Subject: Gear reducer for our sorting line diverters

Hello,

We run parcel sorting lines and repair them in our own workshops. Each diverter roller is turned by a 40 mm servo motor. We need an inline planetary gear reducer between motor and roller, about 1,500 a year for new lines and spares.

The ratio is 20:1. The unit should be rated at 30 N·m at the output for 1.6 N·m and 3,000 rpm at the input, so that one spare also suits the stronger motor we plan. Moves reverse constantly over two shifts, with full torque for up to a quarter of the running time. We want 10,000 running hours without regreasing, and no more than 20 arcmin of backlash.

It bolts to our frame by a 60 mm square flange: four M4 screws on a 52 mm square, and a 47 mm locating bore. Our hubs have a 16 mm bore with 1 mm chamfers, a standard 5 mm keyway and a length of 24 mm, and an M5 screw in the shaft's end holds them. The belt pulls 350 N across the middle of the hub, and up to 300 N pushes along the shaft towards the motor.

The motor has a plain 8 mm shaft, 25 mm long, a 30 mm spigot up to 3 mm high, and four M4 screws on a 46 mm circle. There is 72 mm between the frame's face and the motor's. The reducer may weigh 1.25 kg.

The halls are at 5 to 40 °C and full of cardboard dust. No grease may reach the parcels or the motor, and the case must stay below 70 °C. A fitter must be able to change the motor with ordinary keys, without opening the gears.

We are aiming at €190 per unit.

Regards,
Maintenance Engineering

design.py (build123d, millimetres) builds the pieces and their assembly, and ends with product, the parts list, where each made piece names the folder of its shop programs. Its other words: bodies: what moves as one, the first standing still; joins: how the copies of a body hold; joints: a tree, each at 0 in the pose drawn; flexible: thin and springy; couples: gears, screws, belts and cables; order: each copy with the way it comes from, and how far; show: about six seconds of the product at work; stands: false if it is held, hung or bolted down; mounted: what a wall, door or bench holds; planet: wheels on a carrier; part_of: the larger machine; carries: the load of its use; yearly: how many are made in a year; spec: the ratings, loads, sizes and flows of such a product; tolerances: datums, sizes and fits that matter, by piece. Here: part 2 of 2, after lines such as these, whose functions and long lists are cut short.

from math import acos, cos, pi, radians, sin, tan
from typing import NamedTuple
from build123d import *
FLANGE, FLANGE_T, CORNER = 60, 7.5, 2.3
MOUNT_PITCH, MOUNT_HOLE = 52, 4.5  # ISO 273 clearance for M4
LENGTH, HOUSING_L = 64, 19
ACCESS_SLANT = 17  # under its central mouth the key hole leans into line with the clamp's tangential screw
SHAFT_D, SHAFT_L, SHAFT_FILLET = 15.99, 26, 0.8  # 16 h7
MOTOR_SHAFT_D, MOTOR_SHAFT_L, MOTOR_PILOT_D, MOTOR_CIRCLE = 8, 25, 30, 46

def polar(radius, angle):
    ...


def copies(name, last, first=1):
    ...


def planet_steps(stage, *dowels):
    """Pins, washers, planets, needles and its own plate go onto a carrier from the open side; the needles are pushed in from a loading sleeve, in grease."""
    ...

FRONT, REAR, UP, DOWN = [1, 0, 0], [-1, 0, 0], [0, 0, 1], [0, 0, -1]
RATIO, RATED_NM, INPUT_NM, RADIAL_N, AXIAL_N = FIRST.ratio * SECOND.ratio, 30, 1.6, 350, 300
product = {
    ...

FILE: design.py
    "order": [
        {"group": "output stage", "steps": [
            {"put": ["Output shaft-1"]},
            *planet_steps("Second", copies("Carrier dowel", 3)),
            {"put": ["Rear bearing inner-1", "Rear bearing outer-1"], "from": FRONT, "travel": 50},
            {"put": ["Bearing spacer-1"], "from": FRONT, "travel": 45}]},
        {"group": "first stage", "steps": [
            {"put": ["First carrier-1"]},
            {"put": ["Second sun-1"], "from": FRONT, "travel": 10},
            *planet_steps("First")]},
        {"group": "input end", "steps": [
            {"put": ["Motor plate-1"]},
            {"put": ["Dowel-3"], "from": FRONT, "travel": 12},
            {"put": ["O-ring-1"], "from": FRONT, "travel": 12},
            {"put": ["Input bearing inner-1", "Input bearing outer-1"], "from": FRONT, "travel": 12},
            {"group": "cover", "steps": [{"put": ["Input flange-1"]}, {"put": ["Lip seal-1"], "from": FRONT, "travel": 8}]},
            {"put": ["@cover"], "from": FRONT, "travel": 8},
            {"put": copies("Flange screw", 3), "from": FRONT, "travel": 12},
            {"group": "sun", "steps": [{"put": ["Input sun-1"]}, {"put": ["Seal sleeve-1"], "from": REAR, "travel": 20}]},
            {"put": ["@sun"], "from": FRONT, "travel": 20},
            {"group": "clamp", "steps": [{"put": ["Clamp collar-1"]}, {"put": ["Clamp screw-1"], "from": [0, *polar(1, 90 + ACCESS_SLANT)], "travel": 20}]},
            {"put": ["@clamp"], "from": REAR, "travel": 15},  # its screw stays slack until the motor is fitted
            {"put": ["Stop pin-1"], "from": DOWN, "travel": 25}]},  # pressed to depth against a mandrel in the motor bore
        {"put": ["Output housing-1"]},
        {"put": copies("Dowel", 2), "from": REAR, "travel": 10},
        {"put": ["Face O-ring-1"], "from": REAR, "travel": 10},
        {"put": ["@output stage"], "from": REAR, "travel": 55},
        {"put": ["Front bearing inner-1", "Front bearing outer-1"], "from": FRONT, "travel": 40},
        {"put": ["Shim-1"], "from": FRONT, "travel": 30},
        {"put": ["Shaft snap ring-1"], "from": FRONT, "travel": 30},
        {"put": ["Ring gear-1"], "from": REAR, "travel": 20},
        {"put": copies("Front screw", 4), "from": FRONT, "travel": 25},
        # From here the reducer stands on its shaft's end, and each thrust washer is laid on the carrier below it
        {"put": ["Front thrust washer-1"], "from": REAR, "travel": 25},
        {"put": ["@first stage"], "from": REAR, "travel": 40},  # turned until the sun meshes, then the planets; about 3 g of grease go in with it
        {"put": ["Rear thrust washer-1"], "from": REAR, "travel": 15},
        {"put": ["@input end"], "from": REAR, "travel": 25},
        {"put": copies("Rear screw", 4), "from": REAR, "travel": 16},
        {"put": ["Key-1"], "from": UP, "travel": 6},
    ],
    "show": [{"move": {"input": 360 * RATIO}, "seconds": 4, "steady": True}, {"move": {"input": 180 * RATIO}, "seconds": 2}],
    "stands": False,
    "mounted": ["Output housing-1"],
    "part_of": "servo axis",  # sold bare: motor, brake, encoder, supply, cables and guards belong to that machine
    "carries": [{"on": ["Output shaft-1"], "newtons": RADIAL_N}],
    "spec": {
        "size": [LENGTH + SHAFT_L, FLANGE, FLANGE],
        "grams": 1100,
        "mates": [["Output housing-1", f"holes {MOUNT_PITCH}"], ["Motor plate-1", f"PCD {MOTOR_CIRCLE}"], ["Output shaft-1", "M5"]],
        "work": [{"drive": "input", "by": "motor", "out": "output", "travel": 360 / RATIO, "newtons": 1000 * RATED_NM, "rated": 1000 * INPUT_NM}],
        "loads": [{"joint": "output", "newton_metres": RATED_NM}, {"on": "Output shaft-1", "newtons": AXIAL_N, "way": REAR, "at": [SHAFT_L, 0, FLANGE / 2]}],
    },
}
